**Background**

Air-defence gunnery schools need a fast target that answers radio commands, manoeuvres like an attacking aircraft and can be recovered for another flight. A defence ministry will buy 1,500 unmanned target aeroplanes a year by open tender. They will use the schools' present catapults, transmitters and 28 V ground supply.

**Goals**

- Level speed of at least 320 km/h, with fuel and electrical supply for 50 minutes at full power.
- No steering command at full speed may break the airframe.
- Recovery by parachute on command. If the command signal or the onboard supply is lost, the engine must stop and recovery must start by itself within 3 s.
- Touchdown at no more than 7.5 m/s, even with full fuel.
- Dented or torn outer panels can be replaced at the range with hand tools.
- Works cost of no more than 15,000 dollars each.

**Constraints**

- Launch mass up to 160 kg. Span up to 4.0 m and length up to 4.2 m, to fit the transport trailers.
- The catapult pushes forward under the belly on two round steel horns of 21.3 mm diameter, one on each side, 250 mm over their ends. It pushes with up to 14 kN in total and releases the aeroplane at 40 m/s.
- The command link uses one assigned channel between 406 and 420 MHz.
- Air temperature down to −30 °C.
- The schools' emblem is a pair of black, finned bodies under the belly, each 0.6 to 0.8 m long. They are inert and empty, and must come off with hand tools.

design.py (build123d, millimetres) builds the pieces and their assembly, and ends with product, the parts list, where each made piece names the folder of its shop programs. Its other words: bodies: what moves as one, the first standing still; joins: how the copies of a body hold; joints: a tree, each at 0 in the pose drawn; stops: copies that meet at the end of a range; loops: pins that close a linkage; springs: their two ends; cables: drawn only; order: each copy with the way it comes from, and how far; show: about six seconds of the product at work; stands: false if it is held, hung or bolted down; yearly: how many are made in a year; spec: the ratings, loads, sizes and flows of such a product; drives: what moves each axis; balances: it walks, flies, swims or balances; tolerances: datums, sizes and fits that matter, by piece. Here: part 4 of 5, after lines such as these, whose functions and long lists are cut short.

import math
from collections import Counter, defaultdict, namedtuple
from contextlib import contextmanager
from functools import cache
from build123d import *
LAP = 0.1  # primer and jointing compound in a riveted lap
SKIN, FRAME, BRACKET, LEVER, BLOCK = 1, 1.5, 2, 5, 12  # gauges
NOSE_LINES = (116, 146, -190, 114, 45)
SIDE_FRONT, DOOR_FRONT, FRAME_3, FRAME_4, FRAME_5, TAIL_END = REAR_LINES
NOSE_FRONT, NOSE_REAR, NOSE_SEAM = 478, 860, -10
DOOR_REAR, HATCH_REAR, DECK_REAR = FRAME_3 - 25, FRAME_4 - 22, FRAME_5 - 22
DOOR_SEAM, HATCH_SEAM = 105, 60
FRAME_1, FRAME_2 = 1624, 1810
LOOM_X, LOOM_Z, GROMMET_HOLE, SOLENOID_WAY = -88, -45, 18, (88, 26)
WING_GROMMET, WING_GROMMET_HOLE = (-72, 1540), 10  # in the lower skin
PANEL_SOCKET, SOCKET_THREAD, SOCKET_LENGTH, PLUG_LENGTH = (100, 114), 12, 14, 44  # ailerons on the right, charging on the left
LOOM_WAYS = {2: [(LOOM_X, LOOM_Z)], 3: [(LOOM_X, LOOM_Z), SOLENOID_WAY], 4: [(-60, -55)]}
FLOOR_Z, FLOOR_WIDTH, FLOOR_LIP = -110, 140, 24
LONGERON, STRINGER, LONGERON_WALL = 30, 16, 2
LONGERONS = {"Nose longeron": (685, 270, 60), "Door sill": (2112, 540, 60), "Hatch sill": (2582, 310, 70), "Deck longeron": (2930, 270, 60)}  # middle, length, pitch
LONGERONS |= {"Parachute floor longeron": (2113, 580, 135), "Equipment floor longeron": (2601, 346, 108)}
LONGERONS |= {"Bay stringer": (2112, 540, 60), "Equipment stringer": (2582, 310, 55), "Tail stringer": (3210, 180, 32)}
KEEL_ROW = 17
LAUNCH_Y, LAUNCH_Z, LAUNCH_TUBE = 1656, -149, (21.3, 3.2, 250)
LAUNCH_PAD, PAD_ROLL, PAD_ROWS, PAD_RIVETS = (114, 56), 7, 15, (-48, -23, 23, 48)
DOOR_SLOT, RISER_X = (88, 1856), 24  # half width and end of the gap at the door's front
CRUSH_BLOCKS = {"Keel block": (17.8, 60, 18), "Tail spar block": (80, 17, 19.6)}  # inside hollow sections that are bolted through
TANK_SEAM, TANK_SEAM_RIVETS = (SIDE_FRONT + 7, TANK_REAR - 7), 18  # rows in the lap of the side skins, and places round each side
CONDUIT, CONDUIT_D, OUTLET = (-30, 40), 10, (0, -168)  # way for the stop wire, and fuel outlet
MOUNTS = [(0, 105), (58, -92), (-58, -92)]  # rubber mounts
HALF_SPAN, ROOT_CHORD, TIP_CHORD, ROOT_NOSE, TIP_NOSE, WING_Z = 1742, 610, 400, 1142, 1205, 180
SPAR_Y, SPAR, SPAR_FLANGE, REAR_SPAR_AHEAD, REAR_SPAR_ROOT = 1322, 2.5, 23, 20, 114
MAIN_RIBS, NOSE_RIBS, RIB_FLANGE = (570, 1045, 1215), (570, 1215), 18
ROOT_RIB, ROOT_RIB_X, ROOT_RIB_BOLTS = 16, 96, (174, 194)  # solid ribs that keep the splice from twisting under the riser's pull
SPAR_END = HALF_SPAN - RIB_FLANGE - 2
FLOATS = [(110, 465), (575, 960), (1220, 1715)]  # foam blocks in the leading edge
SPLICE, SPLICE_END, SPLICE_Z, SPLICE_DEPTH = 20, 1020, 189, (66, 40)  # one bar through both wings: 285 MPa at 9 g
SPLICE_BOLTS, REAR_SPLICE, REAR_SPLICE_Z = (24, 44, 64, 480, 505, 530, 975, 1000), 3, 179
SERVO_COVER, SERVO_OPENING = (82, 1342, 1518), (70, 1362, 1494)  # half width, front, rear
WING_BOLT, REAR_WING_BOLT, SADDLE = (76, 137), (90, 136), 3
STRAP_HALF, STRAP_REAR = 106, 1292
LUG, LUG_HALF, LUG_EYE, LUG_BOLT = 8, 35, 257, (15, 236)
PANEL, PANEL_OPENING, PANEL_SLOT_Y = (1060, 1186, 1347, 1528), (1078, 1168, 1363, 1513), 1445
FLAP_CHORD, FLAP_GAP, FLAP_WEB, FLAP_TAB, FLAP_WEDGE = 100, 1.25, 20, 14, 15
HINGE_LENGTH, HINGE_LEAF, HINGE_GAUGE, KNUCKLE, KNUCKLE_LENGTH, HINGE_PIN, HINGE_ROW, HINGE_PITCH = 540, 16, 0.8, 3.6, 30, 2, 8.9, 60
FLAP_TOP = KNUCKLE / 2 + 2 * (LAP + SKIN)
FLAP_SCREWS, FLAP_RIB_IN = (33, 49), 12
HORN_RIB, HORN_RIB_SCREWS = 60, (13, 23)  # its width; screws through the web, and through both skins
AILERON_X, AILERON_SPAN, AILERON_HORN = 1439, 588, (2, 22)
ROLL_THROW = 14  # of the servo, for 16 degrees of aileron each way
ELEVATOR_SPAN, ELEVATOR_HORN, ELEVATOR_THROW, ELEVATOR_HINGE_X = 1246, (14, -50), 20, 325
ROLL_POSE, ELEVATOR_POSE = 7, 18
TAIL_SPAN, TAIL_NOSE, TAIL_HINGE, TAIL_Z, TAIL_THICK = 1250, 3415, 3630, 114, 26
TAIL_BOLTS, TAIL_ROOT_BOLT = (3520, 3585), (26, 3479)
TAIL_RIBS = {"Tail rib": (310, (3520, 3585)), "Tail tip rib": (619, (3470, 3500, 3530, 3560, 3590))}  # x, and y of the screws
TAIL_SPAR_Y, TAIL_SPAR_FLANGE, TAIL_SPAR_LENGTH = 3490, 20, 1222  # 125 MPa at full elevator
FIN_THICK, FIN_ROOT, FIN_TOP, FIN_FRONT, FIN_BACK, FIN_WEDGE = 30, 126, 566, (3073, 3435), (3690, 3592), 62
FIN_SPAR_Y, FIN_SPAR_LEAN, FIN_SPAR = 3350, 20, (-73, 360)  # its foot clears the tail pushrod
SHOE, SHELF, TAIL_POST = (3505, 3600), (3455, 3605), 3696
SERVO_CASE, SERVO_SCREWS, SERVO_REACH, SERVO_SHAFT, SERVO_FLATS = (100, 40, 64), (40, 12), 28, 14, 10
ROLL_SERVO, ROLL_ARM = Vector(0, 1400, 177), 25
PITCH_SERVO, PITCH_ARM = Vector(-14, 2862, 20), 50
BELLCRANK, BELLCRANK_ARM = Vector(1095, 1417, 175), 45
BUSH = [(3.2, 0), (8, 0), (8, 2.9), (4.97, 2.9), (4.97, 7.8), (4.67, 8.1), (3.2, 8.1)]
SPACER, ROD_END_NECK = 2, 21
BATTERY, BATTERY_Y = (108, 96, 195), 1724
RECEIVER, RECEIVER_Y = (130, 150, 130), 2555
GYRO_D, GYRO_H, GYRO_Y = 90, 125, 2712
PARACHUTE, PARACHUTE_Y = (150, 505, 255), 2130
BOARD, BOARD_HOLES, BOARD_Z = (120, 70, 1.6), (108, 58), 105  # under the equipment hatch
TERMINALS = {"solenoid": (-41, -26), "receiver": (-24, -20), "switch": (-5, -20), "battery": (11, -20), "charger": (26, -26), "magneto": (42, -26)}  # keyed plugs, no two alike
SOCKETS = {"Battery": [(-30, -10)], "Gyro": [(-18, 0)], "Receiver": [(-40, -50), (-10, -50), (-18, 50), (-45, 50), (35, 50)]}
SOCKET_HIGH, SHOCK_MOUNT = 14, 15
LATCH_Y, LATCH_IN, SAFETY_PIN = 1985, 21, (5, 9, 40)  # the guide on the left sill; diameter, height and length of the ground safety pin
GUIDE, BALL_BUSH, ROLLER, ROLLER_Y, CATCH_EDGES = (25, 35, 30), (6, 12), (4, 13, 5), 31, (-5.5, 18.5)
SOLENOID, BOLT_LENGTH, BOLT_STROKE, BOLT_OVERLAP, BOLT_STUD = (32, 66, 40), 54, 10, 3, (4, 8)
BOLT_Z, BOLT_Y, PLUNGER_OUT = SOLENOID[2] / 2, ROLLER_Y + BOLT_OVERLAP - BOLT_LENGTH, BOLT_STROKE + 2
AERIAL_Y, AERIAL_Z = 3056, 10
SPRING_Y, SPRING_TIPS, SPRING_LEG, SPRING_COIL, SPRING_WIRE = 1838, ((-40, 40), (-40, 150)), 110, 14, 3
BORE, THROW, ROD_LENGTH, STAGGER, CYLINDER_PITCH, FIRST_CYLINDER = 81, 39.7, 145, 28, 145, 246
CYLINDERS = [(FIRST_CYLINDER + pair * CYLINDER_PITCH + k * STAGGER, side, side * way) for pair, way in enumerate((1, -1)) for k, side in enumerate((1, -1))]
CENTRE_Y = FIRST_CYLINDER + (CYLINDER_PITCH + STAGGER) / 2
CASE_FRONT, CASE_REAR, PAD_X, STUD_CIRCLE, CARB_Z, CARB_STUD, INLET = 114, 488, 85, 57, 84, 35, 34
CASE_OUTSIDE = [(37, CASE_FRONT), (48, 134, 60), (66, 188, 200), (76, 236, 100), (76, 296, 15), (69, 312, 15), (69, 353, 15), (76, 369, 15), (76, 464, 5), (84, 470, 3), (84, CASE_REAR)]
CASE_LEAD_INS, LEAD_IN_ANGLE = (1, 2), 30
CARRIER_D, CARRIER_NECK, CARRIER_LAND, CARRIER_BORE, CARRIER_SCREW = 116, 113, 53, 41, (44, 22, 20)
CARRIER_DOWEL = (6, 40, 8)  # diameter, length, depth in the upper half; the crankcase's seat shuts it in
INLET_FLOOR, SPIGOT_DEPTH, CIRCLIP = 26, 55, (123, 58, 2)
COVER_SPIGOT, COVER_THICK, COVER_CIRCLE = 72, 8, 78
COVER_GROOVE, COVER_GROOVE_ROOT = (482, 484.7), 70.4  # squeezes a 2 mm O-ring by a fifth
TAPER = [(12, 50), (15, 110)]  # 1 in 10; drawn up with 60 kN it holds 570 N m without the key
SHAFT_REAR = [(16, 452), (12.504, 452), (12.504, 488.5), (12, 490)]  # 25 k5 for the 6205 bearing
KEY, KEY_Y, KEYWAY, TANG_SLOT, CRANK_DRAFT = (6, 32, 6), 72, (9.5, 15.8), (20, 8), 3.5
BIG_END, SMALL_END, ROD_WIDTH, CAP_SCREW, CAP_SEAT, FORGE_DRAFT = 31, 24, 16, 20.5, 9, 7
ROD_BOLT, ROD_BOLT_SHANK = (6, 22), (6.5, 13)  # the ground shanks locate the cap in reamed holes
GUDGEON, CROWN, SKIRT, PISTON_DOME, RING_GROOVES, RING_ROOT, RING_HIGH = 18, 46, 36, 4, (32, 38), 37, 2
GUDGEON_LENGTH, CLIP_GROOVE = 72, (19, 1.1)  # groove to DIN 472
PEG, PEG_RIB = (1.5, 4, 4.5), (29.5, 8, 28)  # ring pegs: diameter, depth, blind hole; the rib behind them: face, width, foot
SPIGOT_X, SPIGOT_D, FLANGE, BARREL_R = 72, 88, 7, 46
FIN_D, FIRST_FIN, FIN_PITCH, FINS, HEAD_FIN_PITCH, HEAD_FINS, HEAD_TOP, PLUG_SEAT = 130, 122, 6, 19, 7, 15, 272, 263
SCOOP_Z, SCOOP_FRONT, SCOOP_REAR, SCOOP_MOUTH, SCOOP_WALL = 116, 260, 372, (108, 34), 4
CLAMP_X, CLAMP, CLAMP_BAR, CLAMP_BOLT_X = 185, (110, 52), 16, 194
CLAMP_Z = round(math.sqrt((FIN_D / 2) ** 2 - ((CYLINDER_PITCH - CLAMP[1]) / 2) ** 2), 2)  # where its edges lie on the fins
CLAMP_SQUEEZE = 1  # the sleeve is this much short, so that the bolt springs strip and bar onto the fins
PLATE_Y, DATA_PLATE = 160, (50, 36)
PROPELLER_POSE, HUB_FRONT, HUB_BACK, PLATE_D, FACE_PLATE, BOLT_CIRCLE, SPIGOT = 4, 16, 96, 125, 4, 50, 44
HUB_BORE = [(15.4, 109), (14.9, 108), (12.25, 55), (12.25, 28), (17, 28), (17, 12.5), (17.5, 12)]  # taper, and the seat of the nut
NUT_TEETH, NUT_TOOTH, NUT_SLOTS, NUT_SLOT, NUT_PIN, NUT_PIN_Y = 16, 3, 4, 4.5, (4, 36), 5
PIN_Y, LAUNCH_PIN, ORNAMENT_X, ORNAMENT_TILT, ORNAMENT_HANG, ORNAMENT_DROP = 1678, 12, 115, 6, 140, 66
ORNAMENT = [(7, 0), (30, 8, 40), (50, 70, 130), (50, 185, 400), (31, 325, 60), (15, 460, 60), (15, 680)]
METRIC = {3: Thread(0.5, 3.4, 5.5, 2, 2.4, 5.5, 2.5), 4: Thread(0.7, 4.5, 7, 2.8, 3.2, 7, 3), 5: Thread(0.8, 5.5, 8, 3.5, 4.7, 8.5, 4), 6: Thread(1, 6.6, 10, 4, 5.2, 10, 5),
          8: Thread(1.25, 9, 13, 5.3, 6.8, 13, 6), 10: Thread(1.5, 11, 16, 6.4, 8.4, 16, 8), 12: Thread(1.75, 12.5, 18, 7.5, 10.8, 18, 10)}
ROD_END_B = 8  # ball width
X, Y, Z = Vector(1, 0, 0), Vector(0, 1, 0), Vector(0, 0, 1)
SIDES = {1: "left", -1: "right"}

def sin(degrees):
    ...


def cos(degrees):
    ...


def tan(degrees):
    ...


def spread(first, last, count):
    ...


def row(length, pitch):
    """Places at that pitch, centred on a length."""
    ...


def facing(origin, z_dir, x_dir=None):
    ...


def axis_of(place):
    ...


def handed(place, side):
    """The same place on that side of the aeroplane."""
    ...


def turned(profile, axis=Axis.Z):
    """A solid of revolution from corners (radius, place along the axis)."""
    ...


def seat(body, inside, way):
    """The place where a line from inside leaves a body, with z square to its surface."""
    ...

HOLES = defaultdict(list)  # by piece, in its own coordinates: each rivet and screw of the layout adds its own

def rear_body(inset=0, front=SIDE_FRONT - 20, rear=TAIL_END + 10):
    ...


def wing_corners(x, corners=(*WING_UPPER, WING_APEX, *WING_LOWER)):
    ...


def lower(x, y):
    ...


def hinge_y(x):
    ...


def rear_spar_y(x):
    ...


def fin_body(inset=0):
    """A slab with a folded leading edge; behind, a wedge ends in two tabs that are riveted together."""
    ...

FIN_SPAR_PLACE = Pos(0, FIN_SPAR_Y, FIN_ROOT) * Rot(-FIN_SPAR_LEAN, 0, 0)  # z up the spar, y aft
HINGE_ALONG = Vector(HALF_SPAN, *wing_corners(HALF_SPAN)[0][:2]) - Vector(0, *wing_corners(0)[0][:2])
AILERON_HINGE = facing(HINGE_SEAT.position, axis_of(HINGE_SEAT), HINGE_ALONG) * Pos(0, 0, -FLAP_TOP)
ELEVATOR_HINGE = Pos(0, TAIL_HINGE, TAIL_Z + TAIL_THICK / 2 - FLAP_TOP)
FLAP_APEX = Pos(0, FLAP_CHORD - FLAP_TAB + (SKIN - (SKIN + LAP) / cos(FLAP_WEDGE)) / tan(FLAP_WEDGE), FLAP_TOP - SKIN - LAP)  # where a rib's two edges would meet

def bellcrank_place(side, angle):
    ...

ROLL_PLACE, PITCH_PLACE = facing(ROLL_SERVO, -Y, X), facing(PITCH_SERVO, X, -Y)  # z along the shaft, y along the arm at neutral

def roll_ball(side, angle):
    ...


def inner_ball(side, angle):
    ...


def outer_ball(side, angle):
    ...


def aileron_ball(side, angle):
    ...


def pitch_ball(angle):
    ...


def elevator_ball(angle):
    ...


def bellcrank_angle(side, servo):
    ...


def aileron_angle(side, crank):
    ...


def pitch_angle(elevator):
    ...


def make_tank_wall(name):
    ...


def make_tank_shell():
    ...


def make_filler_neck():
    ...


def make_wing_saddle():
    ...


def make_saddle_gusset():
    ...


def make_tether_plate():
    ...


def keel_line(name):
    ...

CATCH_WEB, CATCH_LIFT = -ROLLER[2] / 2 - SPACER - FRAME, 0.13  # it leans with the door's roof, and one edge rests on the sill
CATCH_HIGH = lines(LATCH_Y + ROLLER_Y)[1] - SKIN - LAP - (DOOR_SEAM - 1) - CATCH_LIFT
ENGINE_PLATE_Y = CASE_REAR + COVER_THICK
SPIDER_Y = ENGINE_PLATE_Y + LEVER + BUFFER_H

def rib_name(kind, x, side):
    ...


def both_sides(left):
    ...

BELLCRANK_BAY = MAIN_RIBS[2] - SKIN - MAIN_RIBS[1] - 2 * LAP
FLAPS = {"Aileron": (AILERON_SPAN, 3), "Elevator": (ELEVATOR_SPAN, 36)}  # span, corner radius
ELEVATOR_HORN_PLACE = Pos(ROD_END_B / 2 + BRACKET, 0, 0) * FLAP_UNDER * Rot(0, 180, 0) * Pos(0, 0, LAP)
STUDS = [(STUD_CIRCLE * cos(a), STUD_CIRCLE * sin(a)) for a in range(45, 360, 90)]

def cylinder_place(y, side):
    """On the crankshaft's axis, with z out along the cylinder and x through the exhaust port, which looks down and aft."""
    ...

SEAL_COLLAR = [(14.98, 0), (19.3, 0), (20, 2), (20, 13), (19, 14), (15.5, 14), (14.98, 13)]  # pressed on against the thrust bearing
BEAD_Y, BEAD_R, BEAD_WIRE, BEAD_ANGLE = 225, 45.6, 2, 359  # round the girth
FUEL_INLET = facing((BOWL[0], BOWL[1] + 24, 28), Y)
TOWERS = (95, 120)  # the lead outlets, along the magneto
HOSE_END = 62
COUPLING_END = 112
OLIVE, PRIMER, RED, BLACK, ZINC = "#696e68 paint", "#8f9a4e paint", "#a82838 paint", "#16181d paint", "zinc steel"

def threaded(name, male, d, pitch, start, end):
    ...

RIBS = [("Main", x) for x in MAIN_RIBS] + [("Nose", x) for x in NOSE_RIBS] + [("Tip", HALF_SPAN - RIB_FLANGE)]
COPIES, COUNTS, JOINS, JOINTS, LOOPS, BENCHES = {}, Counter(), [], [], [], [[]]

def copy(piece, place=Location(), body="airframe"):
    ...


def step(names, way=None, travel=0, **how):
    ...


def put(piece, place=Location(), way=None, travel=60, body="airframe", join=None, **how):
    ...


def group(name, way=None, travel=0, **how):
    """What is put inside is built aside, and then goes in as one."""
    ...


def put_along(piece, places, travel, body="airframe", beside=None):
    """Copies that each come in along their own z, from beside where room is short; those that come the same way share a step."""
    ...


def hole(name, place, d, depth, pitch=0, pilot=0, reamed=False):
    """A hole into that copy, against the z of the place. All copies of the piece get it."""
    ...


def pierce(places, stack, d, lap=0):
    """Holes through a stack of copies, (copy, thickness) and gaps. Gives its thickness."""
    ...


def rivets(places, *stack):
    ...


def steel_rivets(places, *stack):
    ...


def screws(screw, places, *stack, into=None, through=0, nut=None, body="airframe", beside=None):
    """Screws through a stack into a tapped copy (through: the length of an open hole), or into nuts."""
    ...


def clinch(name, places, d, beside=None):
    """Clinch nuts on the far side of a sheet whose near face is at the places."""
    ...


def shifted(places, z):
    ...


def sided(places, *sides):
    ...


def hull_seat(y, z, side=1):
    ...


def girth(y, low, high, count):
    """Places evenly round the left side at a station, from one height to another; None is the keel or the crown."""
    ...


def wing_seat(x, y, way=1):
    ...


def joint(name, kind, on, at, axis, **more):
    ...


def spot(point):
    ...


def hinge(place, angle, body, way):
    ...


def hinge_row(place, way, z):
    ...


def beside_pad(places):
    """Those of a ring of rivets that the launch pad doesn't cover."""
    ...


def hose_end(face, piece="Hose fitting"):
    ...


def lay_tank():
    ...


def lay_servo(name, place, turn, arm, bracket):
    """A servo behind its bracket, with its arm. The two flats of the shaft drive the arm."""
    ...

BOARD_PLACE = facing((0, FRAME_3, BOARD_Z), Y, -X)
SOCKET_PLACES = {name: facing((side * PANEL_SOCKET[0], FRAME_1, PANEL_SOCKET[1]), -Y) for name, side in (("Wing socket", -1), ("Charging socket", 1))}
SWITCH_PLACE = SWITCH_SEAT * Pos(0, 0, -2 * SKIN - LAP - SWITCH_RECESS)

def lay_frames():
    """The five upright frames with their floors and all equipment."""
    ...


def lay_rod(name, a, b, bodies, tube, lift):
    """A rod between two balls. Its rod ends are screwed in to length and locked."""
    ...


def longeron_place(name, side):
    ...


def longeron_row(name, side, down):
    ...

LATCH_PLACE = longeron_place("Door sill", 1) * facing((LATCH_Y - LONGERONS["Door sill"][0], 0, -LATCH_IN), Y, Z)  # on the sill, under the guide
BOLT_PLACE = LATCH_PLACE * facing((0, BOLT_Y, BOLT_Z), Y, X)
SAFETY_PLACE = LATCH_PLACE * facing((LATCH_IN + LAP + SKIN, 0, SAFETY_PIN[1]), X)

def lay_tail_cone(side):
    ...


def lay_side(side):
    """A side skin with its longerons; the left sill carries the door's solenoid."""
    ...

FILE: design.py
def rivet_side(side):
    skin, cone = f"Side skin {SIDES[side]}-1", f"Tail cone {SIDES[side]}-1"
    for number, y, high, count in ((1, FRAME_1 + 22, 92, 6), (2, FRAME_2 + 13, 92, 6), (3, FRAME_3 - 14, 48, 5), (4, FRAME_4 - 22, 48, 5), (5, FRAME_5 - 31, 48, 5)):
        rivets(sided(beside_pad(girth(y, None, high, count)), side), skin, f"Frame {number}-1")
    rivets(sided(girth(FRAME_5 - 13, None, None, 7), side), cone, "Frame 5-1")
    rivets([hull_seat(FIN_SPAR_Y + (z - FIN_ROOT) * tan(FIN_SPAR_LEAN) - 14, z, side) for z in (-50, 10, 70)], cone, "Frame 6-1")
    rivets([hull_seat(y, TAIL_Z - TAIL_THICK / 2 - 15, side) for y in spread(SHELF[0] + 15, SHELF[1] - 15, 3)], cone, "Tail shelf-1")
    rivets([hull_seat(TAIL_POST - 12, z, side) for z in (-30, 6, 42)], cone, "Tail post-1")


def lay_fuselage():
    lay_side(-1)
    with group("frames", X, 300):
        lay_frames()
    for name, place in SOCKET_PLACES.items():
        pierce([place], ["Frame 1-1"], SOCKET_THREAD + 0.2)
        put(name, place, -Y, 20)
        put_along("Socket nut", [place * facing(Z * -FRAME, -Z)], 60, beside=[Z * 100])
    lay_tail_cone(-1)
    with group("fin frame", X, 150):
        frame, spar = put("Frame 6"), put("Fin spar", FIN_SPAR_PLACE, Y)
        screws("ISO4762 M6x16", [FIN_SPAR_PLACE * facing((0, FRAME, z), Y) for z in (-64, -18)], spar, frame, nut="ISO10511")
    clinch(put("Tail shelf", way=X, travel=100), [Pos(x, y, TAIL_Z - TAIL_THICK / 2) for x, y in [*((0, y) for y in TAIL_BOLTS), *both_sides([TAIL_ROOT_BOLT])]], 6, beside=[-Z * 24, X * 100])
    ball = pitch_ball(pitch_angle(ELEVATOR_POSE))
    lay_rod("tail rod", ball, elevator_ball(ELEVATOR_POSE), ("pitch servo", "elevator"), "Tail pushrod", X)
    screws("ISO4762 M5x16", shifted([ball], ROD_END_B / 2), ROD_END_B, into="Pitch arm-1", through=LEVER + 1, body="pitch servo")
    put("Tail post", way=X)
    rivet_side(-1)
    lay_side(1)
    lay_tail_cone(1)
    rivet_side(1)
    deck = put("Rear deck", way=Z, travel=120)
    for number, y in ((4, FRAME_4 - 13), (5, FRAME_5 - 31)):
        screws("TAPPING 4.2x9.5", sided(girth(y, 72, None, 3)), deck, LAP, into=[f"Frame {number}-1"])
    for number, side in ((1, -1), (2, 1)):
        screws("TAPPING 4.2x9.5", longeron_row("Deck longeron", side, 8)[1::2], deck, LAP, into=[f"Deck longeron-{number}"])
    hatch = put("Equipment hatch", way=Z, travel=140)
    for number, side in ((1, -1), (2, 1)):
        screws("TAPPING 4.2x9.5", longeron_row("Hatch sill", side, 8)[::2], hatch, LAP, into=[f"Hatch sill-{number}"])
    cover = put("Battery cover", path=[[0, 0, 4], [0, 0, 160]])
    for number, y in ((1, FRAME_1 + 22), (2, FRAME_2 + 13)):
        screws("TAPPING 4.2x9.5", [hull_seat(y, DOOR_SEAM + 14, side) for side in SIDES], cover, LAP, into=[f"Frame {number}-1"])


def lay_flap(flap, body, fixed, angle, hinges, side=0):
    """A control surface with its ribs, horn and hinges; side: of an aileron. Gives the fixed leaves."""
    place, span = fixed * Rot(angle, 0, 0), FLAPS[flap][0]
    up = axis_of(place)
    with group(body, fixed.y_axis.direction, 60):
        bottom = put(f"{flap} bottom", place, body=body)
        ends = {end: place * Pos(end * (span / 2 - FLAP_RIB_IN), 0, 0) for end in SIDES}
        ribs = {end: put("Flap rib", at, up, 30, body) for end, at in ends.items() if end != -side}
        flipped = FLAP_APEX * Rot(FLAP_WEDGE, 0, 0) * Rot(0, 180, 0) * FLAP_APEX.inverse()
        root = place * Pos(-side * (span / 2 - FLAP_RIB_IN - HORN_RIB_SCREWS[1]), 0, 0)
        rib = put("Horn rib", root, up, 30, body)
        screws("ISO7045 M4x8", [root * facing((end * HORN_RIB_SCREWS[0], FLAP_WEB - SKIN, -5), -Y) for end in SIDES], bottom, into=rib, body=body)
        top = put(f"{flap} top", place, up, 30, body)
        rivets([place * Pos(x, FLAP_CHORD - 6.5, FLAP_TOP) for x in row(span - 30, 105)], top, bottom)
        leaves = [hinge(fixed * Pos(x, 0, 0), angle, body, -up) for x in hinges]
        for x, (_, leaf) in zip(hinges, leaves):
            rivets(hinge_row(place * Pos(x, 0, 0), 1, FLAP_TOP), top, bottom, leaf)
        heads = lambda rib, z=0: [rib * Pos(0, y, FLAP_TOP + z) for y in FLAP_SCREWS]
        for end in ribs:
            screws("ISO7045 M4x8", heads(ends[end]), top, LAP, into=ribs[end], through=16, body=body)
        for x in (end * HORN_RIB_SCREWS[1] for end in SIDES):
            if not side:
                screws("ISO7045 M4x8", heads(root * Pos(x, 0, 0)), top, LAP, into=rib, through=16, body=body)
            screws("ISO7045 M4x8", [root * Pos(x, 0, 0) * flipped * Pos(0, sum(FLAP_SCREWS) / 2, FLAP_TOP)], bottom, LAP, into=rib, through=16, body=body)
        if side:
            at, skin, ball = ends[-side], top, aileron_ball(side, angle) * Pos(0, 0, -SPACER)
            horn = put(f"Aileron horn {SIDES[side]}", place * Pos(-side * span / 2, 0, FLAP_TOP + LAP), up, 20, body)
        else:
            at, skin, ball = place * Pos(ROD_END_B / 2 + BRACKET - FLAP_RIB_IN, 0, 0) * flipped, bottom, elevator_ball(ELEVATOR_POSE)
            horn = put("Elevator horn", place * ELEVATOR_HORN_PLACE, -up, 20, body)
        screws("ISO7045 M4x10", heads(at, LAP + BRACKET), horn, LAP, skin, LAP, into=rib, through=16, body=body)
        clinch(horn, shifted([ball], -ROD_END_B / 2), 5)
    return [leaf for leaf, _ in leaves]


def lay_tail():
    top, bottom = TAIL_Z + TAIL_THICK / 2, TAIL_Z - TAIL_THICK / 2
    with group("tailplane", Z, 120):
        skin = put("Tailplane skin")
        with group("tail main spar", X, TAIL_SPAN + 20):
            main = put("Tail main spar", Pos(0, TAIL_SPAR_Y, TAIL_Z))
            _, wide, high = CRUSH_BLOCKS["Tail spar block"]
            block = put("Tail spar block", Pos(0, TAIL_SPAR_Y - LONGERON_WALL - wide / 2, TAIL_Z), -Y, 25, join=("glue", main))
        places = [x for x in row(TAIL_SPAR_LENGTH, 52) if abs(x) > 60]
        rivets([facing((x, TAIL_ROOT_BOLT[1], z), Z * (z - TAIL_Z)) for x in places for z in (top, bottom)], skin, main)
        centre = put("Tail centre rib", way=X, travel=660)
        for name, (x, ys) in TAIL_RIBS.items():
            for side in SIDES:
                rib = put(name, Pos(side * x, 0, 0), X * side, 660 - x)
                screws("ISO7045 M4x8", [Pos(side * x, y, top) for y in ys] + [facing((side * x, (a + b) / 2, bottom), -Z) for a, b in zip(ys[::3], ys[1::3])], skin, LAP, into=rib)
        spar = put("Tailplane spar", way=Y, travel=40)
        rivets([facing((x, TAIL_HINGE - HINGE_ROW, bottom), -Z) for x in row(TAIL_SPAN, 130)], skin, spar)
        hinges = [side * ELEVATOR_HINGE_X for side in SIDES]
        for x, leaf in zip(hinges, lay_flap("Elevator", "elevator", ELEVATOR_HINGE, ELEVATOR_POSE - FLAP_WEDGE / 2, hinges)):
            rivets(hinge_row(ELEVATOR_HINGE * Pos(x, 0, 0), -1, FLAP_TOP), skin, spar, leaf)
    screws("ISO4762 M6x35", [Pos(0, y, top + FRAME) for y in TAIL_BOLTS], put("Fin shoe", way=Z), skin, LAP, (centre, TAIL_THICK - 2 * (SKIN + LAP)), LAP, skin)
    screws("ISO4017 M6x35", sided([Pos(*TAIL_ROOT_BOLT, top)]), skin, LAP, main, LAP, (block, high), LAP, main, LAP, skin)
    screws("ISO4762 M5x12", shifted([elevator_ball(ELEVATOR_POSE)], ROD_END_B / 2), body="elevator")
    with group("fin", axis_of(FIN_SPAR_PLACE), 450):
        fin, cap = put("Fin skin"), put("Fin cap", way=Z, travel=20)
        screws("ISO7045 M4x8", [seat(fin_body(), (0, y + 4 * side, FIN_TOP - BLOCK / 2), X * side) for side in SIDES for y in (3500, 3530)], fin, LAP, into=cap)
        lean = (FIN_BACK[1] - FIN_BACK[0]) / (FIN_TOP - FIN_ROOT)
        rivets([facing((SKIN + LAP / 2, FIN_BACK[0] + (z - FIN_ROOT) * lean - FLAP_TAB / 2, z), X) for z in spread(FIN_ROOT + 45, FIN_TOP - 12, 8)], fin, fin)
    rivets(sided([FIN_SPAR_PLACE * facing((FIN_THICK / 2, 12, z), X) for z in spread(45, FIN_SPAR[1] - 15, 5)]), fin, "Fin spar-1")
    rivets(sided([facing((FIN_THICK / 2, y, top + 14), X) for y in (SHOE[0] + 30, SHOE[1] - 30)]), fin, "Fin shoe-1")
    servo = pitch_angle(ELEVATOR_POSE)
    joint("pitch servo", "hinge", "airframe", PITCH_SERVO, X, range=sorted(round(pitch_angle(way * ELEVATOR_THROW) - servo, 1) for way in SIDES))
    joint("elevator", "hinge", "airframe", ELEVATOR_HINGE.position, X, range=[-ELEVATOR_THROW - ELEVATOR_POSE, ELEVATOR_THROW - ELEVATOR_POSE])


def shelf_place(side):
    return Pos(side * (MAIN_RIBS[1] + LAP + BELLCRANK_BAY / 2), BELLCRANK.Y, BELLCRANK.Z - 3 - BRACKET) * Rot(0, 0, 90 - 90 * side)


def roll_range(angle_at):
    """The travel of a joint that the roll servo leads."""
    return sorted(round(angle_at(way * ROLL_THROW) - angle_at(ROLL_POSE), 1) for way in SIDES)


def lay_wing_frame():
    spars, shelves = {side: f"Main spar {SIDES[side]}-1" for side in SIDES}, {}
    splice = put("Spar splice")
    for side, spar in spars.items():
        put(f"Main spar {SIDES[side]}", way=Y)
        screws("ISO4017 M6x35", [facing((side * x, SPAR_Y - SPLICE, SPLICE_Z), -Y) for x in SPLICE_BOLTS[1:]], splice, spar, nut="ISO10511")
    lug, on_lug = put("Lifting lug", way=-Y), lambda x, z: [facing((x, SPAR_Y - SPLICE - LUG, z), -Y)]
    screws("ISO4017 M6x40", sided(on_lug(*LUG_BOLT)), lug, splice, nut="ISO10511")
    for side, spar in spars.items():
        screws("ISO4017 M6x40", on_lug(side * SPLICE_BOLTS[0], SPLICE_Z), lug, splice, spar, nut="ISO10511")
    with group("root bay", Y, 60):
        bracket = put("Roll servo bracket")
        seats = [facing((ROOT_RIB_X - ROOT_RIB / 2, ROLL_SERVO.Y + y, z), X) for y, z in ((12, 168), (12, 192), (34, 192))]
        clinch(bracket, sided(seats), 5)
        lay_servo("roll servo", ROLL_PLACE, -ROLL_POSE, "Roll arm", bracket)
        roots = {side: put("Root rib", Pos(side * ROOT_RIB_X, 0, 0), X * side) for side in SIDES}
        pierce(shifted(seats, ROOT_RIB), [(roots[1], ROOT_RIB)], METRIC[5].clear)
        screws("ISO4762 M5x25", sided(shifted(seats, ROOT_RIB)))
    for side, spar in spars.items():
        screws("ISO4017 M8x40", [facing((side * ROOT_RIB_X, SPAR_Y - SPLICE, z), -Y) for z in ROOT_RIB_BOLTS], splice, spar, into=roots[side])
        for x in MAIN_RIBS:
            ahead = [put(rib_name("Nose", x, side), way=-Y)] if x in NOSE_RIBS else []
            heads = [facing((side * (x - 11), SPAR_Y + SPAR + LAP + SKIN, WING_Z + z), Y) for z in (1, 13)]
            if x == MAIN_RIBS[-1]:
                shelves[side] = put("Bellcrank bracket", shelf_place(side), X * side, 30)
            rib = put(rib_name("Main", x, side), path=[[side * 25, 0, 0], [0, 60, 0]])
            if x < SPLICE_END:  # with the bar between, the stack is too thick for blind rivets
                screws("ISO4017 M4x35", heads, rib, LAP, spar, splice, LAP, *ahead, nut="ISO10511")
            else:
                rivets(heads, rib, spar, *ahead)
        for number, (inner, outer) in enumerate(FLOATS, 1):
            put(f"Float {number}", Pos(side * (inner + outer) / 2, 0, 0), -Y, join=("glue", splice if outer < SPLICE_END else spar))
    joint("roll servo", "hinge", "airframe", ROLL_SERVO, Y, range=[-ROLL_THROW - ROLL_POSE, ROLL_THROW - ROLL_POSE])
    for side, name in SIDES.items():
        shelf = shelves[side]
        for x, way in zip(MAIN_RIBS[1:], SIDES):
            rivets([shelf_place(side) * facing((way * (BRACKET - BELLCRANK_BAY / 2), y, 16), X * way) for y in (-14, 0, 14)], shelf, rib_name("Main", x, side) + "-1")
        body, angle = f"{name} bellcrank", bellcrank_angle(side, ROLL_POSE)
        pivot = bellcrank_place(side, 0) * Pos(0, 0, -3)
        clinch(shelf, [pivot], 6)
        put("Bellcrank bush", pivot, Z)
        crank = put("Bellcrank", bellcrank_place(side, angle + 45 * (side - 1)), Z, body=body)
        put("ISO7089 M6", pivot * Pos(0, 0, BUSH[-1][1]), Z)
        screws("ISO4762 M6x16", shifted([pivot], BUSH[-1][1] + 1.6))
        joint(body, "hinge", "airframe", pivot.position, Z, range=roll_range(lambda servo: bellcrank_angle(side, servo)))
        lay_rod(f"{name} pushrod", roll_ball(side, ROLL_POSE), inner_ball(side, angle), ("roll servo", body), "Wing pushrod", Vector(0, -0.5 * side, 4.2))
        spacer(inner_ball(side, angle), body, X * side)
        spacer(outer_ball(side, angle), body, Z)
        fix_ball(inner_ball(side, angle), body, crank)
    screws("ISO4017 M5x30", shifted([roll_ball(1, ROLL_POSE)], ROD_END_B / 2), ROD_END_B, "Roll arm-1", ROD_END_B, nut="ISO10511", body="roll servo", beside=[Z * 12.5, Y * 24, Z * 80])


def spacer(ball, body, way):
    put("Ball spacer", ball * Pos(0, 0, -ROD_END_B / 2 - SPACER), way, 40, body)


def fix_ball(ball, body, into=None):
    screws("ISO4762 M5x16", shifted([ball], ROD_END_B / 2), ROD_END_B + SPACER, into=into, through=LEVER + 1, body=body)


def lay_wing_half(side):
    name = SIDES[side]
    skin = put(f"Wing skin {name}", way=X * side, travel=HALF_SPAN + 20)
    rivets(sided([wing_seat(x, SPAR_Y + 15, way) for way, count in ((1, 37), (-1, 22)) for x in (50, *spread(120, SPAR_END - 12, count))], side), skin, f"Main spar {name}-1")
    rivets(sided([wing_seat(x, wing_corners(x)[0][0] - 7) for x in spread(40, AILERON_X - AILERON_SPAN / 2 - 15, 17)], side), skin, skin)  # trailing edge
    root = [wing_seat(ROOT_RIB_X, y, way) for way in SIDES for y in (1400, 1450, 1532)]
    screws("ISO7045 M4x8", sided([facing(place.position, X.cross(axis_of(place)).cross(X)) for place in root], side), skin, LAP, into=f"Root rib-{1 if side > 0 else 2}")
    rear = [(x, 1) for x in spread(140, 1100, 15)] + [(x, -1) for x in spread(140, SPAR_END - 12, 17)]
    rivets(sided([wing_seat(x, hinge_y(x) - HINGE_ROW, way) for x, way in rear], side), skin, f"Rear spar {name}-1")
    put(f"Tip rib {name}", way=X * side, travel=30)
    for kind, x in RIBS:
        along = {"Main": spread(SPAR_Y + 78, rear_spar_y(x) - 22, 3), "Nose": spread(SPAR_Y - 85, SPAR_Y - 35, 3), "Tip": spread(TIP_NOSE + 45, hinge_y(x) - 25, 7)}[kind]
        at = x + (11 if kind == "Tip" else -11)
        rivets(sided([wing_seat(at, y, way) for way in SIDES for y in along[:: 1 if way > 0 else 2]], side), skin, rib_name(kind, x, side) + "-1")
    body, crank, fixed = f"{name} aileron", bellcrank_angle(side, ROLL_POSE), handed(AILERON_HINGE, side)
    angle = aileron_angle(side, crank)
    rivets(hinge_row(fixed, -1, FLAP_TOP), skin, f"Rear spar {name}-1", *lay_flap("Aileron", body, fixed, angle, [0], side))
    joint(body, "hinge", "airframe", fixed.position, fixed.x_axis.direction, range=roll_range(lambda servo: aileron_angle(side, bellcrank_angle(side, servo))))
    lay_rod(f"{name} link", outer_ball(side, crank), aileron_ball(side, angle), (f"{name} bellcrank", body), None, Z * 30)
    spacer(aileron_ball(side, angle), body, axis_of(fixed))
    fix_ball(outer_ball(side, crank), f"{name} bellcrank", f"Bellcrank-{1 if side > 0 else 2}")
    fix_ball(aileron_ball(side, angle), body)
    left, right, front, back = PANEL
    edge = [(x, y) for x in (left + 9, right - 9) for y in spread(front + 8, back - 8, 4)] + [((left + right) / 2, front + 8)]
    rivets(sided(shifted([wing_seat(x, y) for x, y in edge], SKIN + LAP), side), put(f"Bellcrank panel {name}", way=Z), skin)


def lay_wing():
    with group("wing", Z, 150):
        lay_wing_frame()
        with group("rear spar", Y, 60):
            splice = put("Rear splice")
            forward = Vector(HINGE_ALONG.Y, -HINGE_ALONG.X, 0)
            for side, name in SIDES.items():
                heads = shifted([facing((x, rear_spar_y(x), REAR_SPLICE_Z), forward) for x in (130, 155, 180)], LAP + REAR_SPLICE)
                rivets(sided(heads, side), splice, put(f"Rear spar {name}", way=Y))
        for number, side in enumerate(SIDES, 1):
            screws("ISO4017 M8x20", [facing((side * ROOT_RIB_X, FRAME_1, REAR_SPLICE_Z), Y)], splice, into=f"Root rib-{number}")
        for side in SIDES:
            lay_wing_half(side)
        lead = handed(wing_seat(-WING_GROMMET[0], WING_GROMMET[1], -1), -1)
        pierce([lead], ["Wing skin right-1"], WING_GROMMET_HOLE)
        put("Wing grommet", lead, axis_of(lead), 15, join=("glue", "Wing skin right-1"))
        strap = put("Centre strap", way=-Y, travel=200)
        for side, name in SIDES.items():
            rivets(sided(shifted([wing_seat(STRAP_HALF - 12, y, way) for way in SIDES for y in (1200, STRAP_REAR - 12)], SKIN + LAP), side), strap, f"Wing skin {name}-1")
        stations = (SERVO_COVER[1] + 10, SERVO_COVER[2] - 10)
        for side, name in SIDES.items():
            for y, way in zip(stations, SIDES):
                clinch(f"Wing skin {name}-1", sided([wing_seat(24, y, -1)], side), 4, beside=[Y * way * 20, Z * -80])
        heads = [wing_seat(24, y, -1) * Pos(0, 0, lower(24, y) - lower(0, y) + LAP + SKIN) for y in stations]
        screws("ISO7045 M4x8", sided(heads), put("Servo cover", way=-Z))
    for side in SIDES:
        screws("ISO4017 M8x35", [facing((side * WING_BOLT[0], SPAR_Y - SPLICE, WING_BOLT[1]), -Y)], "Spar splice-1", "Wing saddle-1", beside=[X * side * 120])
        screws("ISO4017 M6x12", [facing((side * REAR_WING_BOLT[0], FRAME_1 - REAR_SPLICE, REAR_WING_BOLT[1]), -Y)], splice, beside=[X * side * 120])
    for name, place in zip(("Wing plug", "Socket cap"), SOCKET_PLACES.values()):  # reached from the side, under the wing
        put_along(name, [place], 12, beside=[Vector(place.position.X, 0, 10)])


CRANK = Rot(0, PROPELLER_POSE, 0)
CARB_PLACE = Pos(0, CENTRE_Y, CARB_Z)
MAGNETO_PLACE = facing(Y * ENGINE_PLATE_Y, Y, X)


def on_shaft(y):
    return facing(Y * y, Y, X)


def bearing(names, y, way, housing=None):
    """Pressed into its housing, or else onto the crankshaft."""
    outer, inner = copy(names[0], on_shaft(y)), copy(names[1], on_shaft(y), "propeller")
    step([outer, inner], way, 180)
    JOINS.append([outer, housing, "press"] if housing else [inner, "Crankshaft-1", "press"])


def elbow_place(number):
    """The elbows of a bank lean toward each other."""
    y, side, _ = CYLINDERS[number]
    return facing((0, y, 0), X * side, Y * side) * Pos(0, 0, PLUG_SEAT + 38) * Rot(0, 0, 50 * side * (1 if number > 1 else -1))


def lay_crankcase():
    case = put("Crankcase")
    with group("crank", Y, 520):
        put("Crankshaft", CRANK, body="propeller")
        for way in (Z, -Z):
            put("Centre bearing half", facing(Y * CENTRE_Y, Y, way), way, 80)
        (x, y, grip), (d, length, seated) = CARRIER_SCREW, CARRIER_DOWEL
        dowels, upper_half = [facing((side * x, CENTRE_Y - side * y, -grip), -Z) for side in SIDES], put("Carrier upper", way=Z, travel=80)
        JOINS.extend([dowel, upper_half, "press"] for dowel in put_along(f"ISO2338 {d}x{length}", shifted(dowels, -grip - seated), 2 * seated))
        lower_half = put("Carrier lower", way=-Z, travel=80)
        screws("ISO4762 M6x30", heads := [facing((side * x, CENTRE_Y + side * y, -grip), -Z) for side in SIDES], (lower_half, grip), into=upper_half)
        for place in heads + dowels:
            hole(lower_half, place * Pos(0, 0, 30), 11, 30)
        for dowel in dowels:  # reamed through both halves while they are screwed together
            hole(lower_half, dowel, d, grip + 1, reamed=True)
            hole(upper_half, dowel * Pos(0, 0, -grip), d, seated + 1, pilot=seated + 1.5, reamed=True)
        bearing(("Rear bearing outer", "Rear bearing inner"), SHAFT_REAR[0][1], Y)
    boss = facing((0, CENTRE_Y, -84), -Z)
    put("Sealing ring M8", boss, -Z, 10)
    screws("ISO4017 M8x40", shifted([boss], 1), 1, (case, 84 - CARRIER_D / 2), into=lower_half)
    bearing(("Nose bearing cup", "Nose bearing needles"), 146, -Y, case)
    bearing(("Thrust bearing outer", "Thrust bearing inner"), CIRCLIP[0] + CIRCLIP[2], -Y, case)
    put("Circlip", on_shaft(CIRCLIP[0]), -Y, 140)
    put("Seal collar", on_shaft(CIRCLIP[0] + CIRCLIP[2] - SEAL_COLLAR[4][1]), -Y, 140, "propeller", join=("press", "Crankshaft-1"))
    put("Front seal", on_shaft(CASE_FRONT + CASE_LEAD_INS[0]), -Y, 140, join=("press", case))
    with group("rear cover", Y, 60):
        cover = put("Rear cover")
        put("Rear seal", on_shaft(472), Y, join=("press", cover))
        put("ORING 140x2", on_shaft(sum(COVER_GROOVE) / 2), -Y, 40)
    heads = [facing((COVER_CIRCLE * cos(a + 22.5), ENGINE_PLATE_Y + LEVER, COVER_CIRCLE * sin(a + 22.5)), Y) for a in range(0, 360, 45)]
    screws("ISO4762 M6x25", heads, put("Engine plate", way=Y), (cover, COVER_THICK), into=case)
    magneto = copy("Magneto", MAGNETO_PLACE)
    step([magneto, copy("Magneto rotor", CRANK * MAGNETO_PLACE, "propeller")], Y, 40)
    screws("ISO4762 M6x16", [MAGNETO_PLACE * Pos(side * 46, 0, 8) for side in SIDES], (magneto, 8), into=cover)
    nose = turned([(0, CASE_FRONT), *CASE_OUTSIDE, (0, CASE_REAR)], Axis.Y)
    plate = seat(nose, Y * PLATE_Y, Z)
    plate = facing(plate.position, axis_of(plate), X)
    screws("ISO7045 M3x6", [plate * Pos(0, y, SKIN) for y in (-12, 12)], put("Data plate", plate, Z), into=case)
    screws("ISO4017 M8x10", [seat(nose, Y * 207, -Z)], into=case, through=11)  # drain plug


def lay_cylinders():
    rods = []
    for number, (y, side, throw) in enumerate(CYLINDERS, 1):
        pin = (CRANK * Pos(throw * THROW, y, 0)).position
        wrist = Vector(pin.X + side * math.sqrt(ROD_LENGTH**2 - pin.Z**2), y, 0)
        place, body = facing(pin, Y, wrist - pin), f"rod {number}"
        through_far_pad = [[-side * (58 if throw == side else 52) - pin.X, 0, -pin.Z * (throw == side)], [0, side * 8, 0], [-side * 60, 0, 0]]
        put("Big end cage", place * Rot(0, 0, 180), X * -side, 150, body)
        rods.append((place, wrist, side, body, put("Rod cap", place, body=body, path=through_far_pad)))
        joint(body, "hinge", "propeller", pin, Y)
        joint(f"piston {number}", "slide", "airframe", wrist, X * side, range=[round(ROD_LENGTH + way * THROW - abs(wrist.X), 2) for way in (-1, 1)])
        LOOPS.append({"between": [body, f"piston {number}"], "at": spot(wrist), "axis": list(Y)})
    for number, (place, wrist, side, body, cap) in enumerate(rods, 1):
        put("Big end cage", place, X * side, 150, body)
        with group(body, X * side, 150):
            rod = put("Connecting rod", place, body=body)
            put("Small end bearing", facing(wrist - Y * ROD_WIDTH / 2, Y), Y, 30, body)
        heads, (shank, fitted) = [place * facing((-CAP_SEAT, way * CAP_SCREW, 0), -X) for way in SIDES], ROD_BOLT_SHANK
        for head in heads:
            hole(cap, head * Pos(0, 0, 8), 10.5, 8)
            hole(cap, head, shank, CAP_SEAT + 1, reamed=True)
            hole(rod, head * Pos(0, 0, -CAP_SEAT), shank, fitted + 1 - CAP_SEAT, reamed=True)
            hole(rod, head * Pos(0, 0, -fitted - 1), ROD_BOLT[0], 11, 1)
        put_along("Rod bolt", heads, ROD_BOLT[1] + 2, body)
    for number, (place, wrist, side, _, _) in enumerate(rods, 1):
        body, at, end = f"piston {number}", facing(wrist, X * side, Z), Y * (1 if number > 2 else -1)
        far, near = (facing(wrist + way * (GUDGEON_LENGTH / 2 + 0.05), way) for way in (-end, end))
        with group(body, X * side, 80):
            piston = put("Piston", at, body=body)
            for z in RING_GROOVES:
                peg = at * facing((RING_ROOT, 0, z + RING_HIGH / 2), X)
                hole(piston, peg, PEG[0], PEG[2])
                put("Spring pin", peg * Pos(0, 0, -PEG[1]), Z, 12, body, join=("press", piston))
                put("Piston ring", at * Pos(0, 0, z + 0.03), X * side, 30, body)
            put("Pin clip", far, -end, 10, body)
        put("Piston pin", facing(wrist - Y * GUDGEON_LENGTH / 2, Y), end, 85, body)  # floats between its clips
        put("Pin clip", near, end, 10, body)
    for number, (y, side, _) in enumerate(CYLINDERS):
        place = cylinder_place(y, side)
        studs = [place * Pos(u, v, PAD_X) for u, v in STUDS]
        for stud in studs:
            hole("Crankcase-1", stud, 8, *((15, 1.25) if stud.position.Y > CYLINDERS[-1][0] + 1 else (14, 1.25, 17)))  # the last two go through the wall
        put_along("ROD M8x30", shifted(studs, 18), 16)
        pierce(shifted(studs, FLANGE), [(put("Cylinder", place, X * side, 180), FLANGE)], 9)
        for stud in shifted(studs, FLANGE):
            put_along("ISO4032 M8", [stud], 12, beside=[Z * (120 if stud.position.Z > 1 else -120)])
        put("Spark plug", place * Pos(0, 0, PLUG_SEAT), X * side, 30)
        put("Plug elbow", elbow_place(number), X * side, 20)
    for y, side, _ in CYLINDERS[:2]:
        middle = facing((side * CLAMP_BOLT_X, y + CYLINDER_PITCH / 2, 0), Z, X * side)
        under = put("Clamp bar", middle * facing(Z * -CLAMP_Z, -Z, X), -Z)
        put("Clamp sleeve", middle * Pos(0, 0, CLAMP_SQUEEZE / 2 - CLAMP_Z), Z, 120)
        over = put("Lead clamp", middle * Pos(CLAMP_X - CLAMP_BOLT_X, 0, CLAMP_Z), Z)
        screws("ISO4017 M6x100", shifted([middle], CLAMP_Z + BRACKET), over, 2 * CLAMP_Z, under, nut="ISO4032")

def lay_engine():
    with group("engine", -Y, 160):
        lay_crankcase()
        lay_cylinders()
        studs = [CARB_PLACE * Pos(side * CARB_STUD, 0, 0) for side in SIDES]
        for stud in studs:
            hole("Crankcase-1", stud, 6, 13, 1, 16)
        put_along("ROD M6x25", shifted(studs, 14), 14)
        with group("carburettor", Z, 60):
            scoop, roof = put("Intake scoop"), Pos(0, CENTRE_Y, SCOOP_Z + SCOOP_MOUTH[1])
            head = roof * facing(Z * -3.5, -Z)
            hole(scoop, head * Pos(0, 0, 2), 12, 2)
            screws("ISO4762 M6x12", [head], (scoop, 3.5), into=put("Scoop post", roof, Z))
            carburettor = put("Carburettor", CARB_PLACE, -Z)
            screws("ISO4017 M4x10", [facing((0, CENTRE_Y + y, SCOOP_Z - 5), -Z) for y in (-30, 30)], (carburettor, 5), into=scoop, through=6)
            hole(scoop, facing((0, CENTRE_Y, SCOOP_Z), -Z), INLET, 6)
            hole(carburettor, CARB_PLACE * FUEL_INLET, 10, 10, 1)
            hose_end(CARB_PLACE * FUEL_INLET)
        pierce(shifted(studs, 6), [(carburettor, 6)], 6.6)
        put_along("ISO4032 M6", shifted(studs, 6), 9)
    seats = [facing((x, ENGINE_PLATE_Y, z), -Y) for x, z in MOUNTS]
    pierce(seats, ["Engine plate-1"], METRIC[10].clear)
    for place in seats:
        put_along("ISO10511 M10", [place], 24, beside=[Z * math.copysign(120, place.position.Z)])
    put("Hub key", CRANK * Pos(0, KEY_Y, KEYWAY[0]), axis_of(CRANK), 20, "propeller")
    with group("propeller", -Y, 140):
        hub = put("Propeller hub", CRANK, body="propeller")
        wood, plate = (put(name, CRANK, -Y, 110, "propeller") for name in ("Propeller", "Face plate"))
        heads = [CRANK * facing((BOLT_CIRCLE * sin(a), HUB_BACK + 8, BOLT_CIRCLE * cos(a)), Y) for a in range(0, 360, 60)]
        screws("ISO4017 M8x100", heads, (hub, 8), (wood, HUB_BACK - HUB_FRONT), plate, nut="ISO4032", body="propeller")
    put("Hub nut", CRANK * facing(Y * HUB_BORE[3][1], -Y, X), -Y, 35, "propeller")
    for way in (X, (X + Z).normalized()):  # two holes and four slots lock the nut every 45 degrees
        hole("Crankshaft-1", CRANK * facing(Y * NUT_PIN_Y + way * TAPER[0][0], way), NUT_PIN[0], 2 * TAPER[0][0] + 1)
    pin = CRANK * facing((-NUT_PIN[1] / 2, NUT_PIN_Y, 0), X)
    put("Nut pin", pin, axis_of(pin), 45, "propeller", join=("press", "Crankshaft-1"))


def lay_nose():
    chin = put("Chin skin", way=-Z, travel=220)
    rivets(sided(girth(NOSE_REAR - 13, None, NOSE_SEAM - 12, 5)), chin, "Tank shell-1", "Mount ring-1")
    for side in SIDES:
        rivets(longeron_row("Nose longeron", side, 23), chin, put("Nose longeron", longeron_place("Nose longeron", side), path=[[0, 0, 20], [side * 60, 0, 0]]))
    fairing = put("Nose fairing", way=Z, travel=200)
    screws("ISO7045 M4x8", sided(girth(NOSE_REAR - 13, NOSE_SEAM + 14, None, 5)), fairing, LAP, "Tank shell-1", LAP, into="Mount ring-1", through=SADDLE + 1)
    for number, side in enumerate(SIDES, 1):
        screws("TAPPING 4.2x9.5", longeron_row("Nose longeron", side, 8)[::4], fairing, LAP, into=[f"Nose longeron-{number}"])


def lay_keel():
    rows = {"Keel front": (510, 605, 700, 800, 1695, 1735, 1785, *range(1860, 2361, 100)), "Keel middle": (2450, 2540, 2630, 2720), "Keel rear": (2820, 2930, 3040), "Keel tail": (3150, 3300, 3420)}
    pin = Vector(0, PIN_Y, NOSE_LINES[2] - LAP - 14)  # the stud for the stand and the ornaments
    for name, stations in rows.items():
        front, rear = keel_line(name)
        place = facing(front, X.cross(rear - front), X) * Pos(0, 0.25, 0)
        keel = put(name, place, -axis_of(place))
        if front.Y < PIN_Y < rear.Y:
            block = put("Keel block", Pos(pin + Z), Y, rear.Y - PIN_Y + 40, join=("glue", keel))
        for side, hand in SIDES.items():
            for skin, span in (("Chin skin", (0, NOSE_REAR)), (f"Side skin {hand}", (SIDE_FRONT, DECK_REAR)), (f"Tail cone {hand}", (DECK_REAR, TAIL_END))):
                if heads := [place * facing((side * KEEL_ROW, y - front.Y, -2), -Z) for y in stations if span[0] < y < span[1]]:
                    rivets(heads, keel, f"{skin}-1")
            if heads := [place * facing((side * KEEL_ROW, y - front.Y, -2), -Z) for y in TANK_SEAM if front.Y < y < rear.Y]:
                rivets(heads, keel, f"Side skin {hand}-1", "Tank shell-1")
    hole("Keel front-1", facing(pin + X * 11, X), METRIC[12].clear, 23)
    hole(block, facing(pin + X * CRUSH_BLOCKS["Keel block"][0] / 2, X), METRIC[12].clear, 19)
    put("ROD M12x260", facing(pin + X * 130, X), X, 160)
    for side, hand in SIDES.items():
        put("Launch sleeve", facing(pin + X * side * 11, X * side), X * side, 130)
        eye = Pos(pin + X * side * ORNAMENT_X) * Rot(-ORNAMENT_TILT, 0, 0)
        nose = eye * Pos(0, -ORNAMENT_HANG, -ORNAMENT_DROP)
        with group(f"{hand} ornament", X * side, 60):
            halves = [put("Ornament half", nose)]
            halves.append(put("Ornament half", nose * Rot(0, 180, 0), -X, join=("weld", halves[0])))
            put("Ornament tip", nose * facing((0, 0, 0), -Y), -Y, join=("weld", *halves))
            put("Ornament hanger", eye, Z, join=("weld", *halves))
            put("Ornament bead", nose * facing(Y * BEAD_Y, Y, -Z), nose.y_axis.direction, 470, join=("weld", *halves))
            for turn in (-45, 45, 135, 225):
                fin = nose * Rot(0, turn, 0) * Pos(*ORNAMENT[-1], 0)
                put("Ornament fin", fin, fin.x_axis.direction, join=("weld", halves[turn > 90]))
        put("ISO4032 M12", facing(pin + X * side * (ORNAMENT_X + SADDLE / 2), X * side), X * side, 16)


def lay_launch_tube():
    """The tube goes through the belly and the first frame's flange. It is welded to the left pad, and the right one slips over it."""
    (d, _, length), skin = LAUNCH_TUBE, hull_seat(LAUNCH_Y, LAUNCH_Z)
    for side, hand in SIDES.items():
        face = handed(skin, side)
        place = facing(face.position, axis_of(face), Y * side) * Pos(0, 0, LAP)
        if side > 0:
            with group("launch tube", X, length + 20):
                plate = put("Launch pad", place)
                put("Launch tube", facing((-length / 2, LAUNCH_Y, LAUNCH_Z), X), -X, join=("weld", plate))
        else:
            plate = put("Launch pad", place, -X)
        for name, play in ((plate, 0.2), (f"Side skin {hand}-1", 1.2), ("Frame 1-1", 1.2)):
            hole(name, facing(face.position + X * side * 14, X * side), d + play, 28)
        for y, under in zip(PAD_RIVETS, (["Tank shell-1"], ["Frame 1-1"], [], [])):
            heads = [hull_seat(LAUNCH_Y + y, LAUNCH_Z + way * PAD_ROWS, side) for way in SIDES]
            steel_rivets(shifted(heads, LAP + SADDLE), plate, f"Side skin {hand}-1", *under)
    for side in SIDES:
        put("Tube plug", facing((side * length / 2, LAUNCH_Y, LAUNCH_Z), X * side), X * side, 20, join=("press", "Launch tube-1"))


def lay_door():
    skin = hull_seat(LONGERONS["Door sill"][0], DOOR_SEAM, -1)
    pin = facing(skin.position, -axis_of(skin), axis_of(skin).cross(Z)) * Pos(0, 0, -LAP - KNUCKLE / 2)
    (low_x, low_z), (high_x, high_z) = SPRING_TIPS
    pierce([facing((low_x, FRAME_2, low_z), -Y)], ["Frame 2-1"], SPRING_WIRE + 0.5)
    put("Door spring", path=[[0, 36, 0], [0, 0, 200]])
    put("Parachute", Pos(0, PARACHUTE_Y, FLOOR_Z), Z, 300, join=("rests", "Parachute floor-1"))
    with group("door", path=[[0, 0, 120]], aside={name: list(axis_of(BOLT_PLACE) * -BOLT_STROKE) for name in ("Door bolt-1", "Solenoid plunger-1")}):
        door = put("Parachute door", body="door")
        roof = seat(rear_body(), (high_x, SPRING_Y + 20, 0), Z)
        foot = facing(roof.position, -axis_of(roof), X.cross(-axis_of(roof))) * Pos(0, 0, SKIN + LAP)
        bracket = put("Spring bracket", foot, -Z, body="door")
        pierce([foot * facing((0, 0, foot.position.Z - high_z), -X)], [bracket], SPRING_WIRE + 0.5)
        rivets([foot * facing((13, y, -SKIN - LAP), -Z) for y in (-10, 10)], door, bracket)
        foot = LATCH_PLACE * Pos(0, ROLLER_Y, CATCH_LIFT) * Rot(-axis_of(roof).get_angle(Z), 0, 0)
        with group("door catch", path=[[-5, 0, -5], [0, 0, -80]]):
            catch = put("Door catch", foot, body="door")
            axle = foot * facing((0, 0, BOLT_Z - (BALL_BUSH[0] + ROLLER[1]) / 2 - 0.4), X)
            screws("ISO7045 M4x16", [axle * facing(Z * CATCH_WEB, -Z)], catch, body="door")
            put_along("Roller spacer", shifted([axle], CATCH_WEB + FRAME), 15, "door", beside=[Y * 30])
            step([copy(f"Latch roller {ring}", axle * Pos(0, 0, -ROLLER[2] / 2), "door") for ring in ("outer", "inner")], path=[list(axis_of(axle) * 13), [0, 30, 0]])
            put_along("ISO10511 M4", shifted([axle], ROLLER[2] / 2), 8, "door", beside=[Y * 30])
        ys = (CATCH_EDGES[0] + 6, CATCH_EDGES[1] - 6)
        rivets([foot * Pos(CATCH_WEB - 14, y, CATCH_HIGH + LAP + SKIN) for y in ys] + [foot * facing((LATCH_IN + LAP + SKIN, y, 16), X) for y in ys], door, catch)
        fixed, moving = hinge(pin, 0, "door", -X)
        rivets(hinge_row(pin, 1, HINGE_GAUGE - KNUCKLE / 2), moving, door)
    rivets(hinge_row(pin, -1, HINGE_GAUGE - KNUCKLE / 2), fixed, "Side skin right-1", "Door sill-1")
    pierce([SAFETY_PLACE], [door], SAFETY_PIN[0] + 0.5)
    put("Safety pin", SAFETY_PLACE, axis_of(SAFETY_PLACE), 45, "safety pin")  # holds the door while the supply is off, and is pulled before launch
    joint("safety pin", "slide", "airframe", SAFETY_PLACE.position, axis_of(SAFETY_PLACE), range=[0, SAFETY_PIN[2] + 5], loose=True)
    joint("door bolt", "slide", "airframe", BOLT_PLACE.position, -axis_of(BOLT_PLACE), range=[0, BOLT_STROKE])
    # The spring pushes the door to 100 degrees. It has no stop there, and may fall on against the side
    joint("door", "hinge", "airframe", pin.position, -pin.x_axis.direction, range=[0, 100], after={"safety pin": SAFETY_PIN[2] + 5, "door bolt": BOLT_STROKE})


joint("propeller", "hinge", "airframe", Y * CENTRE_Y, -Y)
for lay in (lay_tank, lay_fuselage, lay_launch_tube, lay_tail, lay_engine, lay_nose, lay_keel, lay_door, lay_wing):
    lay()
for piece, holes in HOLES.items():
    for each in holes:
        if each.pitch:
            threaded(piece, False, each.d, each.pitch, each.at, each.way * each.depth + each.at)


def cable(d, finish, *corners):
    """A run of straight lengths, with bends of three and a half diameters between them."""
    points = [Vector(corner) for corner in corners]
    ways = [(b - a).normalized() for a, b in zip(points, points[1:])]
    through = [(points[0], ways[0])]
    for point, before, after in zip(points[1:], ways, ways[1:]):
        reach = max(3.5 * d * tan(before.get_angle(after) / 2), 6)
        through += [(point - before * reach, before), (point + after * reach, after)]
    return {"d": d, "finish": finish, "through": [["airframe", spot(point), list(way)] for point, way in (*through, (points[-1], ways[-1]))]}


def plug_lead(number):
    """From the plug, under the clamp between the cylinders, and over the crankcase to the magneto."""
    side, rear = CYLINDERS[number][1], number > 1
    y = CYLINDERS[number % 2][0] + CYLINDER_PITCH / 2 + (9 if rear else -9)
    x, z, tower = (48, 88, TOWERS[0]) if rear else (41, 100, TOWERS[1])
    run = [(250, y, 37), (108 if rear else 103, y, 37), (x + 58, y + 42, z - 4), (x, CASE_REAR - 14, z), (x, SPIDER_Y + 12, z), (16, ENGINE_PLATE_Y + tower, z), (16, ENGINE_PLATE_Y + tower, 56)]
    return cable(8, "steel", *((elbow_place(number) * Pos(0, out, 32)).position for out in (26, 68)), *((side * u, v, w) for u, v, w in run))


def terminal(name, clear):
    """A lead's plug on the board, and its first bend outside the cover."""
    x, y = TERMINALS[name]
    return [(BOARD_PLACE * Pos(x, v, 11)).position for v in (y, math.copysign(clear, y))]


def socket(name, number, clear):
    base = {"Battery": (BATTERY_Y, BATTERY[2]), "Gyro": (GYRO_Y, GYRO_H), "Receiver": (RECEIVER_Y, SHOCK_MOUNT + RECEIVER[2])}[name]
    x, y = SOCKETS[name][number]
    return [Vector(x, base[0] + y, FLOOR_Z + base[1] + SOCKET_HIGH + up) for up in (0, clear)]


def loom(i, j, *stations):
    """One of the four places in the loom along the right side."""
    return [(LOOM_X + 2.7 * i, y, LOOM_Z + 2.7 * j) for y in stations]


def aerial_lead(side):
    start, foot = [point + X * 3 * side for point in socket("Receiver", 4, 24)], hull_seat(AERIAL_Y, AERIAL_Z, side)
    over_beam = [(20, FRAME_4 + 215, 54), (-45, foot.position.Y, 54)] * (side < 0)
    return cable(3, "black rubber", *start, (60 + 2 * side, FRAME_4 - 60, 18), (60 + 2 * side, FRAME_4 + 160, 18), *over_beam, *((foot * Pos(0, 0, -z)).position for z in (30, 8)))


def to_loom(name, i, j, turn, end):
    """From the board down to the loom, and forward in it."""
    (start, bend), lane = terminal(name, 70), loom(i, j, FRAME_3 + turn, end)
    return [start, bend, (bend.X, *lane[0][1:]), *lane]


def cables():
    (x, z), switch, plug = LOOM_WAYS[4][0], (SWITCH_PLACE * Pos(0, 0, -22)).position, (PITCH_PLACE * Pos(-SERVO_CASE[0] / 2 - SOCKET_HIGH, 0, -40)).position
    roll, coil = (ROLL_PLACE * Pos(-SERVO_CASE[0] / 2 - SOCKET_HIGH, 0, -40)).position, (LATCH_PLACE * Pos(3 - SOLENOID[0] / 2, BOLT_Y - SOLENOID[1], 0)).position
    outlet, inlet = ((COPIES[name].place * Pos(0, 0, end)).position for name, end in (("Fuel coupling-1", COUPLING_END), ("Hose fitting-1", HOSE_END)))
    wing_socket, charger = ((place * Pos(0, 0, -SOCKET_LENGTH)).position for place in SOCKET_PLACES.values())
    wing_plug, wire = (SOCKET_PLACES["Wing socket"] * Pos(0, 0, PLUG_LENGTH)).position, "black rubber"
    over_wing = [(RISER_X, y, z + 3.5) for y, z, _ in wing_corners(RISER_X)[1::-1]]
    return [
        *(plug_lead(number) for number in range(4)),
        cable(12, wire, outlet, outlet - Y * 48, (0, 715, -70), (-40, 670, 90), (-64, 580, inlet.Z), inlet + Y * 50, inlet),  # fuel
        cable(4, wire, *to_loom("magneto", 1, 1, 28, 1700), (-66, 1660, 38), *((CONDUIT[0], y, CONDUIT[1]) for y in (FRAME_1 + 10, 800)), (0, 690, 0), (0, ENGINE_PLATE_Y + 148, 0)),
        cable(4, wire, *to_loom("charger", 1, -1, 28, 1655), (85, 1660, LOOM_Z), charger + Y * 30, charger),
        cable(5, wire, *to_loom("battery", -1, 1, 36, 1775), (LOOM_X - 3, 1775, 125), *socket("Battery", 0, 26)[::-1]),
        cable(5, wire, *terminal("switch", 170), (-75, FRAME_3 + 44, -65), (-75, FRAME_4 - 150, -44), (x, FRAME_4 - 20, z + 3), (x, FRAME_4 + 45, z + 3), (-10, FRAME_4 + 130, z + 3), (-10, switch.Y, switch.Z), switch),
        cable(5, wire, *terminal("receiver", 72), (-TERMINALS["receiver"][0], FRAME_3 + 50, 33), (-TERMINALS["receiver"][0], FRAME_3 + 50, 76), *socket("Receiver", 1, 27)[::-1]),
        cable(4, wire, *terminal("solenoid", BOARD_Z - SOLENOID_WAY[1]), *((SOLENOID_WAY[0], FRAME_3 + y, SOLENOID_WAY[1]) for y in (28, -40)), (coil.X, coil.Y, SOLENOID_WAY[1]), coil),
        cable(5, wire, *socket("Receiver", 0, 25), (-74, FRAME_3 + 54, 74), (-74, FRAME_3 + 54, -5), *loom(-1, -1, FRAME_3 + 54, wing_socket.Y + 30), wing_socket + Y * 30, wing_socket),
        cable(5, wire, wing_plug, (wing_plug.X, WING_GROMMET[1], wing_plug.Z), (*WING_GROMMET, 147), (*WING_GROMMET, 185), (roll.X - 20, 1490, roll.Z), roll - X * 20, roll),
        cable(5, wire, *socket("Receiver", 2, 25), *socket("Gyro", 0, 45)[::-1]),
        cable(5, wire, *socket("Receiver", 3, 25), (x, 2650, 74), (x, 2650, z - 3), (x, plug.Y + 25, z - 3), plug + Y * 25, plug),
        *(aerial_lead(side) for side in SIDES),
        # The riser, from the lug just ahead of the centre of gravity to the pack
        cable(6, OLIVE, (0, SPAR_Y - SPLICE - LUG, LUG_EYE), (0, SPAR_Y + 20, LUG_EYE), *over_wing, (RISER_X, DOOR_FRONT + 5, 176), (RISER_X, PARACHUTE_Y - PARACHUTE[1] / 2 + 8, 139)),
    ]


def copies(piece, shape):
    return [each.place * shape for each in COPIES.values() if each.piece == piece]


if __name__ == "__main__":
    assembly = Compound(children=[
        *copies("Tank shell", make_tank_shell()),  # Tank shell
        *copies("Tank baffle", make_tank_wall("Tank baffle")),  # Tank baffle
        *copies("Filler neck", make_filler_neck()),  # Filler neck
        *copies("Wing saddle", make_wing_saddle()),  # Wing saddle
        *copies("Saddle gusset", make_saddle_gusset()),  # Saddle gusset
        *copies("Tether plate", make_tether_plate()),  # Tether plate
